We sell garden furniture through web shops, and parents ask for a child's version of a deck chair to stand beside their own.
We need the frame of a folding, reclining deck chair with armrests. The cloth sling comes from our sewing supplier.

1. Volume: 2,000 chairs a year.
2. Load: a sitter of up to 70 kg (700 N) sitting back in the sling, in every position. Older children and parents will use it too.
3. Recline: three positions, the steepest with the back above 55° to the floor and the flattest below 45°. An adult changes them with the chair empty, without tools or loose parts.
4. Armrests: at least 300 mm long and 400 mm apart, within 5° of level in the middle position. Each takes 400 N pressed down at its middle, in every position.
5. Front edge of the seat: no higher than 380 mm in any position.
6. Width: at most 620 mm.
7. Folded: at most 950 mm long and 120 mm thick. It stays shut when carried.
8. Mass: at most 4 kg without the sling, so that a child can drag it.
9. Sling: 300 mm wide, of 1 mm cloth, with a flat hem at each end into which a loose 12 mm rod, 300 mm long, is slid. It must come off for washing without tools. Its length will be cut to suit the frame.
10. Environment: outdoors all summer, with rain showers, and indoors in winter. Surfaces on which bare arms and legs rest must stay touchable in full sun.
11. Fingers: no fixed gap 7 to 12 mm wide and more than 10 mm deep.
12. Maker: a small furniture works with saws, planers, lathes, CNC routers, presses and a finishing room. Outside suppliers bend and weld tube, cut sheet, cast and mould, and wholesalers stock the usual fittings.

---

**What 700 N does to a reclining frame**

The sling hangs from a head end and a knee end. I take half the sitter's weight on each, 350 N, pulling straight down. This tries to flatten the frame. The sling also draws head and knee toward each other, which eases the prop and is left out here. In the flattest position the head load acts 411 mm behind the main pivot and the front feet push up with 349 N, 183 mm ahead of it. The moment to be held is 350 × 0.411 + 349 × 0.183 = 208 N·m, or 104 N·m a side. How that moment is held decides the layout.

**Holding the back: a prop, not a locking hinge**

One option is two crossed frames with a toothed hinge at each crossing. With teeth at 20 mm radius, 104 N·m becomes 5.2 kN, and the hinge's fixings must pass all of it into a narrow slat. A third frame, hinged 289 mm up the back rail and landing in notches on the seat rail, works on a lever of 283 mm and needs only about 370 N a side.

The prop is worst placed in the upright position, where its lever shrinks to 105 mm. There the moment is 117 N·m and the prop carries 1,120 N, or 560 N a side. The prop's joints are sized for that.

The notches stand 106, 238 and 370 mm behind the main pivot and set the back at 65°, 49° and 36° to the floor. Each has a round floor of 11.5 mm radius for a 21.9 mm dowel, an upright rear wall and a 42° ramp in front. The prop pushes down and rearward into the round floor. Pulling the back forward lets the dowel ride up the ramp.

**Folding flat, prop and all**

The seat frame nests inside the back frame with 1.5 mm between the rails. Its rails run from 197 mm ahead of the pivot to 473 mm behind. The back frame's dowels lie beyond both ends with at least 12 mm to spare, so the two frames close into one plane.

The prop dowel sits 295 mm from its hinge, while the back rail ends 263 mm from it. The prop can therefore swing up behind the back until it lies along the rail, with its dowel just beyond the head end.

Each side has its own short main bolt. A rod right across would lie only about 130 mm from the straight line between knee and head in the middle position, where the sling sags under the hips.

**Armrests without a lock of their own**

An armrest fixed only to the back rail would put 400 N × 150 mm = 60 N·m into one joint, even at the minimum length. Instead each armrest spans from a post on the main pivot to the upper part of the prop leg. With the armrest level, 400 N at its middle divides into about 246 N and 154 N.

Seating the prop fixes the linkage. Post and armrest (147 + 220 mm) outreach the other two links (289 + 72 mm) by 6 mm, so the linkage folds almost flat without reaching dead centre. The armrest is level in the middle position only. It rises rearward by 20° when upright and falls by 9° when flat.

**Pine, in one slat section**

Metal tube gets hot in the sun, so the frame is wood. It holds about 5.7 litres of timber. Beech at 0.72 kg/l would bring the chair to 4.3 kg with its fittings, over the limit. Pine at 0.5 kg/l, with beech only for the litre of dowels, gives 3.3 kg.

Rails, legs and posts share a 48 × 22 mm section. The thickness takes 17 mm blind sockets with 5 mm of wood behind them, and recesses for the bolt hardware. Armrests are 48 × 20 mm.

The seat rail is most stressed at the middle notch, where 31 mm of depth remains. The rear foot's 146 N at 210 mm gives 31 N·m, or 9 MPa.

All seven cross dowels are 21.9 mm across. If someone sits on a bare head dowel, 700 N at the middle of its 370 mm span gives 65 N·m and 63 MPa. Clear pine breaks at about 80 MPa, and that reserve of 1.3 is too thin under a person. The dowels are therefore of beech, which breaks at about 120 MPa and leaves 1.9. All the wood must be straight-grained and free of knots.

The dowels come in pairs at head and knee, 28 mm between centres. That leaves 6.1 mm, through which the flat hem passes; the 12 mm rod then jams behind it.

**Pivots in soft wood**

The joints turn on bought M6 bolts and screws of class 8.8. At the prop hinge the back rail keeps 12 mm of wood beside the nut recess: 560 N / (12 × 6 mm) = 7.8 MPa, or 10.3 MPa at the 740 N that longer front feet bring. Spacer washers 30 mm across keep the faces from rubbing and rocking. A wave washer under each head takes up shrinkage, and nylon-insert lock nuts hold their setting. I estimate 300 N of clamping. With a friction of 0.3 at 10 mm mean radius, the two main joints hold 1.8 N·m, too little to keep the folded chair shut.

The arm screws run into barrel nuts dropped into the armrest's underside, so no metal shows on top.

**Making 2,000 a year**

A CNC router cuts outlines, notches, sockets and recesses without dedicated tooling. This asks for flat-bottomed sockets in a stock size and a notch radius the cutter can follow. Dowels are sawn from beech rod sanded to gauge, then chamfered and fluted. The armrests' screw holes are drilled in a jig. All wood is sanded and oiled.

**Order of assembly**

The seat, back and prop frames are each glued with waterproof PVA, with the dowels bottomed to set the width, and every joint is pinned with a brad. Beech bends a thin nail or splits near its end, so a 1.3 mm hole is drilled first, through the rail into the dowel. The back frame goes over the seat frame. Main bolts, spacers and posts follow, then the prop. The armrests are screwed on last, from inside.

**Check against the brief**

*Load, 700 N:* not yet shown. The sling's inward pull on rails, dowels and pivots, and whether it can lift the prop from its notch, must be worked out for the sling's cut length, then tested. Perching on the front edge is a weak spot. In the upright position the front knee dowel stands 74 mm ahead of the front feet, so about 65 N there tips the empty chair (32 N × 150 / 74). In the middle position it takes about 470 N. The front feet must reach forward past the seat rails' ends in every position; how they then fold has to be worked out. Upright, feet 185 mm ahead of the pivot raise the moment to 350 × 0.213 + 440 × 0.185 = 156 N·m and the prop's load from 560 to about 740 N a side; its joints must be tested at that.

*Recline:* angles met, 65° (above 55°) and 36° (below 45°) at the ends, without tools as drawn; the catch must keep it so.

*Armrests:* length 333 mm (least 300), spacing 464 mm (least 400) and slope 0.4° (most 5°) in the middle position are met. The arm screws bear the 400 N load: all of it on one screw gives 10.2 N·m and 480 MPa, against a yield of 640 MPa. The wood around them is to be tested. The empty chair misses the target, as it tips sideways at about 100 N on one arm. Front and rear, the feet must spread to 512 mm (464 + 48) to stand under the push. The upright position has a further weak spot: I estimate that some tens of newtons on the arms' front ends can draw the empty chair's prop out of its notch. A captive catch must hold it there, even when someone rises on the arms.

*Seat edge:* met, 342 mm at most against 380. *Width:* met, 560 mm against 620. *Folded size:* 854 mm long and about 90 mm thick without the longer, wider feet; open until their folding is worked out. *Staying shut:* missed on friction alone, as the back and prop frames load the main joints with about 4 N·m when the chair is carried flat by its seat rails. It needs the second catch below, to be tested. *Mass:* 3.3 kg; open until the feet and catches are weighed, for which 0.7 kg is left.

*Sling:* the sizes fit; the grip is to be tested with cloth. Once slack, it comes off without tools: each rod is pushed clear of the rails and slid out.

*Weather:* to be tested, as the feet are oiled end grain without caps. *Touch:* met where arms and legs rest, all of it wood. The two main bolt heads stand 4.7 mm proud beside the sling, where a leg can touch hot metal; they must be sunk or capped.

*Finger gaps:* met at the nominal sizes, with 6.1 mm between paired dowels. Five points of moisture drier in a heated room, at about 0.4% a point, each beech dowel loses 0.44 mm and the gap opens to 6.5 mm. Pairs 0.5 mm further apart would reach 7.0 mm. The gap is to be checked on dried-out wood. The moving frames still close like scissors, so an adult should fold the chair. The prop's catch must hold it in all three notches. The folded frames need a second catch, as the prop dowel then lies 111 mm past the seat rails (289 + 295 − 473). Each must take two movements to free, so that no child sets the frames moving. How the catches work, and where they find room on frames that nest 1.5 mm apart, has to be worked out.

Two further points stay open. The bolts' 18 mm threads reach into the wood, so only 4 of the back rail's 12 mm at the prop hinge bear on plain shank, and wear there needs watching; 9 mm of thread would stay out of the wood. The post ends 11 mm above its screw, about level with the armrest's top in the middle position, which leaves short grain as the arm joint's least reserve. Its strength when the chair is lifted by the arms must be worked out, and the post lengthened if need be.

Not in the model that follows, and each holding up its release:
- the longer, wider feet
- the prop's catch, and the one for the folded frames
- sunk or capped main bolt heads, and shorter bolt threads

design.py (build123d, millimetres) builds the pieces and their assembly, and ends with product, the parts list, where each made piece names the folder of its shop programs. Its other words: bodies: what moves as one, the first standing still; joins: how the copies of a body hold; joints: a tree, each at 0 in the pose drawn; loops: pins that close a linkage; order: each copy with the way it comes from, and how far; show: about six seconds of the product at work; prop: only held or worked on; seat: steadied by a rider; carries: the load of its use; yearly: how many are made in a year; spec: the ratings, loads, sizes and flows of such a product.

FILE: design.py
"""Folding pine deck chair, child size: the frame without its sling, in the middle of its three positions."""
from math import acos, atan2, degrees, hypot, radians, sin, sqrt, tan

from build123d import *


CHAIR_WIDTH = 560  # over the armrests

# Planed slats of pine; these and the beech dowels are clear and straight-grained
WIDTH, ARM_THICK = 48, 20
THICK = 22  # rails, prop legs and posts
EDGE_R, ARM_EDGE_R = 2, 3  # eased edges
END_R = 120  # convex ends

# Slats: from and to, measured from the pivot (on the armrest, the front screw)
BACK_SPAN = (-248, 552)
SEAT_SPAN = (-197, 473)
PROP_SPAN = (-18, 317)
POST_SPAN = (-35, 158)
ARM_SPAN = (-82, 251)

# Dowels, glued and pinned in blind sockets; they bottom there, which sets each frame's width
SOCKET_D = 22
SOCKET_DEPTH = 17
DOWEL_D = SOCKET_D - 0.1  # rod of the socket's size, sanded to gauge
DOWEL_CHAMFER = 1.5  # leads in, and takes the spare glue
FLUTE_R, FLUTE_DEPTH = 4, 0.6  # under each end, lets the air out of the socket
BRAD_D, BRAD_L, BRAD_HEAD_D, BRAD_HEAD_H = 1.6, 30, 2.4, 1.8  # driven from the slats' under or rear edge
DOWEL_INSET, KNEE_INSET = 27, 24  # from the rail's end
PAIR_PITCH = 28  # the gap takes the sling's hem, and is too narrow for a child's finger even when the dowels dry out
BACK_SOCKETS = (BACK_SPAN[0] + DOWEL_INSET, BACK_SPAN[1] - DOWEL_INSET - PAIR_PITCH, BACK_SPAN[1] - DOWEL_INSET)
SEAT_SOCKETS = (SEAT_SPAN[0] + KNEE_INSET, SEAT_SPAN[0] + KNEE_INSET + PAIR_PITCH, SEAT_SPAN[1] - DOWEL_INSET)

# Recline notches: a ramp in front, a round floor, an upright wall behind
NOTCH_FIRST, NOTCH_PITCH = 106, 132
NOTCH_COUNT = 3
NOTCH_R, NOTCH_DEPTH, RAMP_ANGLE = 11.5, 17, 42
NOTCH_Y = WIDTH / 2 - NOTCH_DEPTH + NOTCH_R
NOTCHES = [NOTCH_FIRST + i * NOTCH_PITCH for i in range(NOTCH_COUNT)]

# Link centres; post and arm outreach the other two by 6, so that they fold flat and cannot snap through dead centre
PROP_PIVOT = 289  # up the back rail
PROP_REACH = 295  # prop pivot to prop dowel
PROP_SCREW = 72  # prop pivot to rear arm screw
POST_SCREW = 147
ARM_SCREWS = 220  # between the two

BOLT_D, HEAD_D, HEAD_H = 6, 12, 4.6
BOLT_HOLE, BOLT_THREAD = 6.2, 18
MAIN_BOLT_L, PROP_BOLT_L = 70, 40  # two threads pass the nut
NUT_AF, NUT_HEX_H, NUT_H = 10, 4, 6
WASHER_HOLE, WASHER_D, WASHER_T = 6.4, 18, 1.6
WAVE_D, WAVE_T = 12, 0.5
SPACER_D, SPACER_T = 30, 1.5  # between turning slats, wide enough to keep them from rocking
RECESS_D = 19
MAIN_HEAD_RECESS, MAIN_NUT_RECESS = 2, 9  # depths
PROP_HEAD_RECESS, PROP_NUT_RECESS = 7.5, 10  # armrest and seat rail fold over these, depths

# Arm pivots: M6 screws, snugged on wave washers likewise and locked in barrel nuts; both plain shanks share a load on the armrest
FLANGE_D, FLANGE_T, SCREW_HEAD_D, SCREW_HEAD_H, SCREW_CROSS = 12, 1.2, 9, 3.3, 5
SCREW_RECESS_D, SCREW_RECESS = 13, 4.5  # the back rail folds over the heads, depth
SCREW_L, SCREW_HOLE_DEPTH = 50, 35
BARREL_D, BARREL_L, BARREL_SLOT, BARREL_CHAMFER = 10, 12, 1.5, 0.5
BARREL_HOLE, BARREL_INSET = 10.2, 25  # in the armrest's underside, from its inner edge
BARREL_Y, BARREL_DEPTH = WIDTH / 2 - BARREL_INSET, (ARM_THICK + BARREL_L) / 2

# Outer face of each layer, from the middle of the chair
ARM_Y = CHAIR_WIDTH / 2
PROP_Y = ARM_Y - WIDTH - WASHER_T  # the posts too
BACK_Y = PROP_Y - THICK - SPACER_T
SEAT_Y = BACK_Y - THICK - SPACER_T
SEAT_DOWEL_L, BACK_DOWEL_L, PROP_DOWEL_L = (2 * (y - THICK + SOCKET_DEPTH) for y in (SEAT_Y, BACK_Y, PROP_Y))

CROWN = END_R - sqrt(END_R**2 - (WIDTH / 2) ** 2)
ON_FACE = (Align.CENTER, Align.CENTER, Align.MIN)
UNDER_FACE = (Align.CENTER, Align.CENTER, Align.MAX)


def outline(span):
    """A slat's face: along x, with convex ends."""
    start, end = span[0] + CROWN, span[1] - CROWN
    with BuildSketch() as face:
        with BuildLine():
            lower = Line((start, -WIDTH / 2), (end, -WIDTH / 2))
            upper = Line((end, WIDTH / 2), (start, WIDTH / 2))
            RadiusArc(lower @ 1, upper @ 0, -END_R)
            RadiusArc(upper @ 1, lower @ 0, -END_R)
        make_face()
    return face.sketch


def slat(span):
    """Its outer face lies on z = 0."""
    with BuildPart() as part:
        extrude(outline(span), amount=THICK)
        fillet(part.edges().filter_by(Axis.X), EDGE_R)
    return part.part


def inner_face(*places):
    return [Pos(x, 0, THICK) for x in places]


def outer_face(*places):
    return [Pos(x, 0, 0) * Rot(X=180) for x in places]


def make_back_rail():
    with BuildPart() as rail:
        add(slat(BACK_SPAN))
        with Locations(inner_face(*BACK_SOCKETS)):
            Hole(SOCKET_D / 2, SOCKET_DEPTH)
        with Locations(inner_face(0)):
            Hole(BOLT_HOLE / 2)
        with Locations(inner_face(PROP_PIVOT)):
            CounterBoreHole(BOLT_HOLE / 2, RECESS_D / 2, PROP_NUT_RECESS)
    return rail.part


def make_right_seat_rail():
    rise = WIDTH / 2 - NOTCH_Y
    mouth = NOTCH_R / sin(radians(RAMP_ANGLE)) + rise / tan(radians(RAMP_ANGLE))
    with BuildSketch() as notch:
        with BuildLine():
            floor = CenterArc((0, 0), NOTCH_R, 270 - RAMP_ANGLE, 90 + RAMP_ANGLE)
            Polyline(floor @ 1, (NOTCH_R, rise), (-mouth, rise), floor @ 0)
        make_face()
    with BuildPart() as rail:
        add(slat(SEAT_SPAN))
        with BuildSketch():
            with Locations([(x, NOTCH_Y) for x in NOTCHES]):
                add(notch.sketch)
        extrude(amount=THICK, mode=Mode.SUBTRACT)
        with Locations(inner_face(*SEAT_SOCKETS)):
            Hole(SOCKET_D / 2, SOCKET_DEPTH)
        with Locations(inner_face(0)):
            CounterBoreHole(BOLT_HOLE / 2, RECESS_D / 2, MAIN_HEAD_RECESS)
    return rail.part


def make_left_seat_rail():
    return mirror(make_right_seat_rail(), Plane.XZ)


def make_prop_leg():
    with BuildPart() as leg:
        add(slat(PROP_SPAN))
        with Locations(outer_face(0)):
            CounterBoreHole(BOLT_HOLE / 2, RECESS_D / 2, PROP_HEAD_RECESS)
        with Locations(inner_face(PROP_SCREW)):
            CounterBoreHole(BOLT_HOLE / 2, SCREW_RECESS_D / 2, SCREW_RECESS)
        with Locations(inner_face(PROP_REACH)):
            Hole(SOCKET_D / 2, SOCKET_DEPTH)
    return leg.part


def make_arm_post():
    with BuildPart() as post:
        add(slat(POST_SPAN))
        with Locations(outer_face(0)):
            CounterBoreHole(BOLT_HOLE / 2, RECESS_D / 2, MAIN_NUT_RECESS)
        with Locations(inner_face(POST_SCREW)):
            CounterBoreHole(BOLT_HOLE / 2, SCREW_RECESS_D / 2, SCREW_RECESS)
    return post.part


def make_right_armrest():
    """Its top lies on z = 0, its inner edge toward +y."""
    with BuildPart() as arm:
        extrude(outline(ARM_SPAN), amount=ARM_THICK)
        fillet(arm.edges().filter_by(Axis.Z, reverse=True), ARM_EDGE_R)
        with Locations([(x, BARREL_Y, ARM_THICK) for x in (0, ARM_SCREWS)]):
            Hole(BARREL_HOLE / 2, BARREL_DEPTH)
        with Locations([Pos(x, WIDTH / 2, ARM_THICK / 2) * Rot(X=-90) for x in (0, ARM_SCREWS)]):
            Hole(BOLT_HOLE / 2, SCREW_HOLE_DEPTH)
    return arm.part


def make_left_armrest():
    return mirror(make_right_armrest(), Plane.XZ)


def dowel(length):
    """Along x."""
    with BuildPart() as flute:
        with BuildSketch():
            SlotCenterToCenter(2 * SOCKET_DEPTH, 2 * FLUTE_R)
            split(bisect_by=Plane.XZ)
        revolve(axis=Axis.X)
    with BuildPart() as rod:
        Cylinder(DOWEL_D / 2, length, rotation=(0, 90, 0))
        chamfer(rod.edges().filter_by(GeomType.CIRCLE), DOWEL_CHAMFER)
        with Locations([(x, 0, FLUTE_DEPTH - FLUTE_R - DOWEL_D / 2) for x in (-length / 2, length / 2)]):
            add(flute.part, mode=Mode.SUBTRACT)
    return rod.part


def make_seat_dowel():
    return dowel(SEAT_DOWEL_L)


def make_back_dowel():
    return dowel(BACK_DOWEL_L)


def make_prop_dowel():
    return dowel(PROP_DOWEL_L)


def cross_recess(top, size):
    """Two tapering slots in a screw's head."""
    with BuildPart() as recess:
        for plane in (Plane.XZ, Plane.YZ):
            with BuildSketch(plane):
                Polygon((-size / 2, top), (0, top - 0.6 * size), (size / 2, top), align=None)
            extrude(amount=size / 12, both=True)
    return recess.part


def make_bolt(length):
    with BuildPart() as bolt:
        Cylinder(HEAD_D / 2, HEAD_H, align=ON_FACE)
        fillet(bolt.edges().sort_by(Axis.Z)[-1], HEAD_H / 2)
        Cylinder(BOLT_D / 2, length, align=UNDER_FACE)
        add(cross_recess(HEAD_H, BOLT_D), mode=Mode.SUBTRACT)
    return bolt.part


def make_arm_screw():
    with BuildPart() as screw:
        Cylinder(SCREW_HEAD_D / 2, SCREW_HEAD_H, align=ON_FACE)
        fillet(screw.edges().sort_by(Axis.Z)[-1], SCREW_HEAD_H / 2)
        Cylinder(FLANGE_D / 2, FLANGE_T, align=ON_FACE)
        Cylinder(BOLT_D / 2, SCREW_L, align=UNDER_FACE)
        add(cross_recess(SCREW_HEAD_H, SCREW_CROSS), mode=Mode.SUBTRACT)
    return screw.part


def make_barrel_nut():
    with BuildPart() as barrel:
        Cylinder(BARREL_D / 2, BARREL_L, align=UNDER_FACE)
        chamfer(barrel.edges().filter_by(GeomType.CIRCLE), BARREL_CHAMFER)
        with Locations(Pos(Z=-BARREL_L / 2) * Rot(Y=90)):
            Cylinder(BOLT_D / 2, 2 * BARREL_D, mode=Mode.SUBTRACT)
        Box(2 * BARREL_D, BARREL_SLOT, 2 * BARREL_SLOT, mode=Mode.SUBTRACT)
    return barrel.part


def make_brad():
    with BuildPart() as brad:
        with BuildSketch(Plane.XZ):
            Polygon((0, 0), (0, -BRAD_L), (BRAD_D / 2, 2 * BRAD_D - BRAD_L), (BRAD_D / 2, -BRAD_HEAD_H), (BRAD_HEAD_D / 2, 0), align=None)
        revolve(axis=Axis.Z)
    return brad.part


def make_lock_nut():
    with BuildPart() as nut:
        with BuildSketch():
            RegularPolygon(NUT_AF / 2, 6, major_radius=False)
        extrude(amount=NUT_HEX_H)
        Cylinder(0.47 * NUT_AF, NUT_H, align=ON_FACE)
        Hole(BOLT_D / 2)
    return nut.part


def make_washer(diameter, thickness):
    with BuildPart() as washer:
        Cylinder(diameter / 2, thickness, align=ON_FACE)
        Hole(WASHER_HOLE / 2)
    return washer.part


# The pose follows from the link lengths. Angles are in the side view, from +x toward +z.
def corner(a, b, opposite):
    """The angle between sides a and b of a triangle."""
    return degrees(acos((a**2 + b**2 - opposite**2) / (2 * a * b)))


def step(angle, along, across=0):
    return Vector(along, 0, across).rotate(Axis.Y, -angle)


def slope(vector):
    return degrees(atan2(vector.Z, vector.X))


def setting(notch):
    """The angles back rail to seat rail and prop to back rail, with the prop in that notch."""
    distance, reach = hypot(notch, NOTCH_Y), PROP_REACH - (NOTCH_R - DOWEL_D / 2)
    return corner(PROP_PIVOT, distance, reach) + degrees(atan2(NOTCH_Y, notch)), corner(PROP_PIVOT, reach, distance)


OPENING, SPREAD = setting(NOTCHES[1])
FRONT_FOOT = step(OPENING, BACK_SPAN[0] + CROWN, -WIDTH / 2)
REAR_FOOT = step(0, SEAT_SPAN[1] - CROWN, -WIDTH / 2)
SEAT_ANGLE = -slope(REAR_FOOT - FRONT_FOOT)
BACK_ANGLE = SEAT_ANGLE + OPENING
PROP_ANGLE = BACK_ANGLE + SPREAD - 180
MAIN_AT = Vector(0, 0, -REAR_FOOT.rotate(Axis.Y, -SEAT_ANGLE).Z)
PROP_AT = MAIN_AT + step(BACK_ANGLE, PROP_PIVOT)
REAR_SCREW_AT = PROP_AT + step(PROP_ANGLE, PROP_SCREW)
DIAGONAL = REAR_SCREW_AT - MAIN_AT
POST_ANGLE = slope(DIAGONAL) + corner(POST_SCREW, DIAGONAL.length, ARM_SCREWS)
FRONT_SCREW_AT = MAIN_AT + step(POST_ANGLE, POST_SCREW)
ARM_ANGLE = slope(REAR_SCREW_AT - FRONT_SCREW_AT)


def pair(point, y, angle=0, outward=False):
    """The left and the right place at y from the middle; z points inward unless outward."""
    return [Plane(point + Vector(0, side * y, 0), step(angle, 1), (0, side if outward else -side, 0)).location for side in (-1, 1)]


def from_below(point, y, angle):
    """The left and the right place at y from the middle; z points to the under edge of a slat at that angle."""
    return [Plane(point + Vector(0, side * y, 0), step(angle, 1), step(angle, 0, -1)).location for side in (-1, 1)]


def across(point):
    return Pos(point) * Rot(Z=90)


if __name__ == "__main__":
    back_rail, prop_leg, arm_post = make_back_rail(), make_prop_leg(), make_arm_post()
    seat_dowel, back_dowel, brad = make_seat_dowel(), make_back_dowel(), make_brad()
    main_bolt, prop_bolt, lock_nut = make_bolt(MAIN_BOLT_L), make_bolt(PROP_BOLT_L), make_lock_nut()
    washer, wave_washer, spacer = make_washer(WASHER_D, WASHER_T), make_washer(WAVE_D, WAVE_T), make_washer(SPACER_D, SPACER_T)
    arm_screw, barrel_nut = make_arm_screw(), make_barrel_nut()

    left_seat, right_seat = pair(MAIN_AT, SEAT_Y, SEAT_ANGLE)
    left_arm, right_arm = from_below(FRONT_SCREW_AT + step(ARM_ANGLE, 0, ARM_THICK / 2), ARM_Y - WIDTH / 2, ARM_ANGLE)
    seat_sockets = [MAIN_AT + step(SEAT_ANGLE, x) for x in SEAT_SOCKETS]
    back_sockets = [MAIN_AT + step(BACK_ANGLE, x) for x in BACK_SOCKETS]
    prop_socket = PROP_AT + step(PROP_ANGLE, PROP_REACH)
    pinned = ((seat_sockets, SEAT_Y, SEAT_ANGLE), (back_sockets, BACK_Y, BACK_ANGLE), ([prop_socket], PROP_Y, PROP_ANGLE + 180))
    brads = [place for sockets, y, angle in pinned for at in sockets for place in from_below(at, y - THICK + SOCKET_DEPTH / 2, angle)]
    main_heads = pair(MAIN_AT, SEAT_Y - THICK + MAIN_HEAD_RECESS)
    main_nuts = pair(MAIN_AT, PROP_Y - MAIN_NUT_RECESS, outward=True)
    prop_heads = pair(PROP_AT, PROP_Y - PROP_HEAD_RECESS, outward=True)
    prop_nuts = pair(PROP_AT, BACK_Y - THICK + PROP_NUT_RECESS)
    on_washer, on_wave = Pos(Z=WASHER_T), Pos(Z=WASHER_T + WAVE_T)
    spacers = pair(MAIN_AT, BACK_Y - THICK) + pair(MAIN_AT, PROP_Y - THICK) + pair(PROP_AT, PROP_Y - THICK)
    arm_pivots = (FRONT_SCREW_AT, REAR_SCREW_AT)
    arm_heads = [place for at in arm_pivots for place in pair(at, PROP_Y - THICK + SCREW_RECESS)]
    arm_edges = [place for at in arm_pivots for place in pair(at, ARM_Y - WIDTH)]
    barrels = [place for at in arm_pivots for place in from_below(at, ARM_Y - WIDTH + BARREL_INSET, ARM_ANGLE)]

    assembly = Compound(children=[
        left_seat * make_left_seat_rail(),  # Left seat rail-1
        right_seat * make_right_seat_rail(),  # Right seat rail-1
        *[across(at) * seat_dowel for at in seat_sockets],  # Seat dowel
        *[place * back_rail for place in pair(MAIN_AT, BACK_Y, BACK_ANGLE)],  # Back rail
        *[across(at) * back_dowel for at in back_sockets],  # Back dowel
        *[place * prop_leg for place in pair(PROP_AT, PROP_Y, PROP_ANGLE)],  # Prop leg
        across(prop_socket) * make_prop_dowel(),  # Prop dowel-1
        *[place * Pos(Z=WIDTH / 2) * brad for place in brads],  # Brad
        *[place * arm_post for place in pair(MAIN_AT, PROP_Y, POST_ANGLE)],  # Arm post
        left_arm * make_left_armrest(),  # Left armrest-1
        right_arm * make_right_armrest(),  # Right armrest-1
        *[place * on_wave * main_bolt for place in main_heads],  # Main bolt
        *[place * on_wave * prop_bolt for place in prop_heads],  # Prop bolt
        *[place * on_washer * wave_washer for place in main_heads + prop_heads],  # Wave washer
        *[place * on_washer * lock_nut for place in main_nuts + prop_nuts],  # Lock nut
        *[place * washer for place in main_heads + main_nuts + prop_heads + prop_nuts + arm_edges],  # Washer
        *[place * spacer for place in spacers],  # Spacer
        *[place * wave_washer for place in arm_heads],  # Wave washer
        *[place * Pos(Z=WAVE_T) * arm_screw for place in arm_heads],  # Arm screw
        *[place * Pos(Z=BARREL_L / 2) * Rot(Z=90) * barrel_nut for place in barrels],  # Barrel nut
    ])


def copies(name, *numbers):
    return [f"{name}-{n}" for n in numbers]


def hinge(name, on, moves, at, **more):
    return {"name": name, "type": "hinge", "on": on, "moves": moves, "at": list(at), "axis": [0, -1, 0], **more}


def frame(name, left, right, dowels, brads, angle):
    """The steps that glue a frame up and pin it."""
    glued = [{"put": put, "from": [0, -1, 0], "travel": 2 * THICK} for put in (dowels, [left])]
    return {"group": name, "steps": [{"put": [right]}, *glued, {"put": brads, "from": list(step(angle, 0, -1)), "travel": WIDTH}]}


def fit_arm(name, side, *barrels):
    """The steps that drop the barrel nuts into an armrest and hold it to the chair."""
    nuts = {"put": copies("Barrel nut", *barrels), "from": list(step(ARM_ANGLE, 0, -1)), "travel": ARM_THICK}
    return [{"group": name, "steps": [{"put": [f"{name}-1"]}, nuts]}, {"put": [f"@{name}"], "from": [0, side, 0], "travel": 30}]


def both_sides(name, left, travel, inside=False):
    """The steps that put a left copy and the right one after it, along their axis."""
    return [{"put": [f"{name}-{left + i}"], "from": [0, -side if inside else side, 0], "travel": travel} for i, side in enumerate((-1, 1))]


def slipped_in(name, *numbers):
    return {"put": copies(name, *numbers), "from": [0, 0, 1], "travel": 2 * WIDTH}


def thread(start, end, male=False):
    return [{"male": male, "d": BOLT_D, "pitch": 1, "from": start, "to": end}]


def bolt_entry(length, kind, finish="zinc steel"):
    return {"bought": f"furniture bolt M6 x {length}, class 8.8, plain shank, thread {BOLT_THREAD}, cross recess, {kind}",
            "material": "steel", "finish": finish, "threads": thread([0, 0, BOLT_THREAD - length], [0, 0, -length], male=True)}


def move_to(notch):
    opening, spread = setting(notch)
    return {"recline": opening - OPENING, "prop": spread - SPREAD}


FRAMES = {
    "seat": ("Left seat rail-1", "Right seat rail-1", copies("Seat dowel", 1, 2, 3), copies("Brad", *range(1, 7)), SEAT_ANGLE),
    "back": ("Back rail-1", "Back rail-2", copies("Back dowel", 1, 2, 3), copies("Brad", *range(7, 13)), BACK_ANGLE),
    "prop": ("Prop leg-1", "Prop leg-2", ["Prop dowel-1"], copies("Brad", 13, 14), PROP_ANGLE + 180),
}
GLUED = {name: [left, right, *dowels, *brads] for name, (left, right, dowels, brads, _) in FRAMES.items()}
UPRIGHT, LOW = move_to(NOTCHES[0]), move_to(NOTCHES[-1])
FOLDED = {"recline": -OPENING, "prop": 180 - SPREAD}
RAISED = UPRIGHT["recline"] + 10  # the back tipped forward, so that the prop clears all notches
FRAME_SWING = 171  # either way from flat, until the back's foot dowel meets the seat rails
PROP_SWING = [-29, 270]  # with the back raised: its dowel meets the seat rails behind the main pivot and, over the head, at the knee
WOODEN = {
    "pine": ["Left seat rail", "Right seat rail", "Back rail", "Prop leg", "Arm post", "Left armrest", "Right armrest"],
    "beech": ["Seat dowel", "Back dowel", "Prop dowel"],
}

product = {
    "name": "Folding deck chair frame, child size",
    "yearly": 2000,
    "pieces": {
        **{name: {"folder": name.lower().replace(" ", "_"), "material": wood, "finish": wood} for wood, names in WOODEN.items() for name in names},
        "Main bolt": bolt_entry(MAIN_BOLT_L, "pan head, zinc"),
        "Prop bolt": bolt_entry(PROP_BOLT_L, "pan head, zinc"),
        "Arm screw": bolt_entry(SCREW_L, "flanged head, yellow zinc, precoated with thread lock", "brass"),
        "Lock nut": {"bought": "nylon-insert lock nut DIN 985 M6, zinc steel", "material": "steel", "finish": "zinc steel",
                     "threads": thread([0, 0, 0], [0, 0, NUT_H])},
        "Wave washer": {"bought": "DIN137 M6", "finish": "zinc steel"},
        "Washer": {"bought": "large or penny washer ISO7093 M6, 18 x 1.6, zinc steel", "material": "mild steel", "finish": "zinc steel", "grams": 2.8},
        "Spacer": {"bought": "large or penny washer M6, 30 x 1.5, zinc steel", "material": "mild steel", "finish": "zinc steel", "grams": 7.9},
        "Barrel nut": {"bought": "cross dowel barrel nut M6, 10 x 12, slotted, steel", "material": "mild steel S235", "finish": "zinc steel",
                       "threads": thread([-BARREL_D / 2, 0, -BARREL_L / 2], [BARREL_D / 2, 0, -BARREL_L / 2])},
        "Brad": {"bought": "nail 1.6 x 30, lost head 2.4, galvanised steel", "material": "mild steel wire", "finish": "zinc steel", "grams": 0.5},
    },

    "bodies": {
        "seat": GLUED["seat"],
        "back": [*GLUED["back"], *copies("Prop bolt", 1, 2), *copies("Wave washer", 3, 4), *copies("Lock nut", 3, 4),
                 *copies("Washer", 5, 6, 7, 8), *copies("Spacer", 5, 6)],
        "prop": GLUED["prop"],
        "left post": ["Arm post-1"],
        "right post": ["Arm post-2"],
        "left arm": ["Left armrest-1", *copies("Arm screw", 1, 3), *copies("Barrel nut", 1, 3), *copies("Washer", 9, 11), *copies("Wave washer", 5, 7)],
        "right arm": ["Right armrest-1", *copies("Arm screw", 2, 4), *copies("Barrel nut", 2, 4), *copies("Washer", 10, 12), *copies("Wave washer", 6, 8)],
    },
    "joins": [[rod, rail, "glue"] for left, right, rods, *_ in FRAMES.values() for rod in rods for rail in (left, right)],  # waterproof PVA

    "joints": [
        # The prop dowel lies in the notches of both seat rails, and weight keeps it there; one rail is named
        # The chair is lifted only to fold it; between notches its feet slide on the floor
        hinge("recline", "seat", "back", MAIN_AT, range=[-FRAME_SWING - OPENING, FRAME_SWING - OPENING], after={"prop": FOLDED["prop"]},
              holds_by=["Prop dowel-1", "Left seat rail-1"], lifted=True),
        hinge("prop", "back", "prop", PROP_AT, range=PROP_SWING, after={"recline": RAISED}, holds_by=["Prop dowel-1", "Left seat rail-1"]),
        # Posts and arms have no range of their own: the loops lead them
        *[hinge(f"{side} post", "seat", f"{side} post", MAIN_AT) for side in ("left", "right")],
        *[hinge(f"{side} arm", f"{side} post", f"{side} arm", FRONT_SCREW_AT) for side in ("left", "right")],
    ],
    "loops": [{"between": [f"{side} arm", "prop"], "at": list(REAR_SCREW_AT), "axis": [0, -1, 0]} for side in ("left", "right")],
    "order": [
        *[frame(name, *parts) for name, parts in FRAMES.items()],
        {"put": ["@seat"]},
        {"put": ["@back"], "from": list(step(SEAT_ANGLE, -1)), "travel": 400},
        *both_sides("Washer", 1, THICK, inside=True), *both_sides("Wave washer", 1, THICK, inside=True),
        slipped_in("Spacer", 1, 2), *both_sides("Main bolt", 1, 80, inside=True),
        *both_sides("Spacer", 3, 30), *both_sides("Arm post", 1, 30), *both_sides("Washer", 3, THICK), *both_sides("Lock nut", 1, THICK),
        {"put": ["@prop"], "path": [list(step(SEAT_ANGLE, 0, WIDTH)), [400, 0, 0]]},
        *both_sides("Washer", 5, THICK), *both_sides("Wave washer", 3, THICK), slipped_in("Spacer", 5, 6), *both_sides("Prop bolt", 1, 50),
        *both_sides("Washer", 7, THICK, inside=True), *both_sides("Lock nut", 3, THICK, inside=True),
        *fit_arm("Left armrest", -1, 1, 3), *fit_arm("Right armrest", 1, 2, 4), slipped_in("Washer", 9, 10, 11, 12),
        *both_sides("Wave washer", 5, THICK, inside=True), *both_sides("Wave washer", 7, THICK, inside=True),
        *both_sides("Arm screw", 1, 60, inside=True), *both_sides("Arm screw", 3, 60, inside=True),
    ],
    "show": [
        {"move": {"recline": RAISED, "prop": 0}, "seconds": 0.8},
        {"move": {**UPRIGHT, "recline": RAISED}, "seconds": 0.5},
        {"move": UPRIGHT, "seconds": 0.6},
        {"move": {**UPRIGHT, "recline": RAISED}, "seconds": 0.5},
        {"move": {**LOW, "recline": RAISED}, "seconds": 0.6},
        {"move": LOW, "seconds": 1.2},
        {"move": {**LOW, "recline": 0}, "seconds": 0.5},
        {"move": FOLDED, "seconds": 1.6},
    ],
    # The sitter hangs in a sling, which also draws knee and head dowels toward each other
    "carries": [{"on": [*copies("Seat dowel", 1, 2), *copies("Back dowel", 2, 3)], "newtons": 700}],
    "spec": {"size": [None, CHAIR_WIDTH, 640],
             "loads": [{"on": rest, "newtons": 400, "way": [0, 0, -1]} for rest in ("Left armrest-1", "Right armrest-1")]},
}
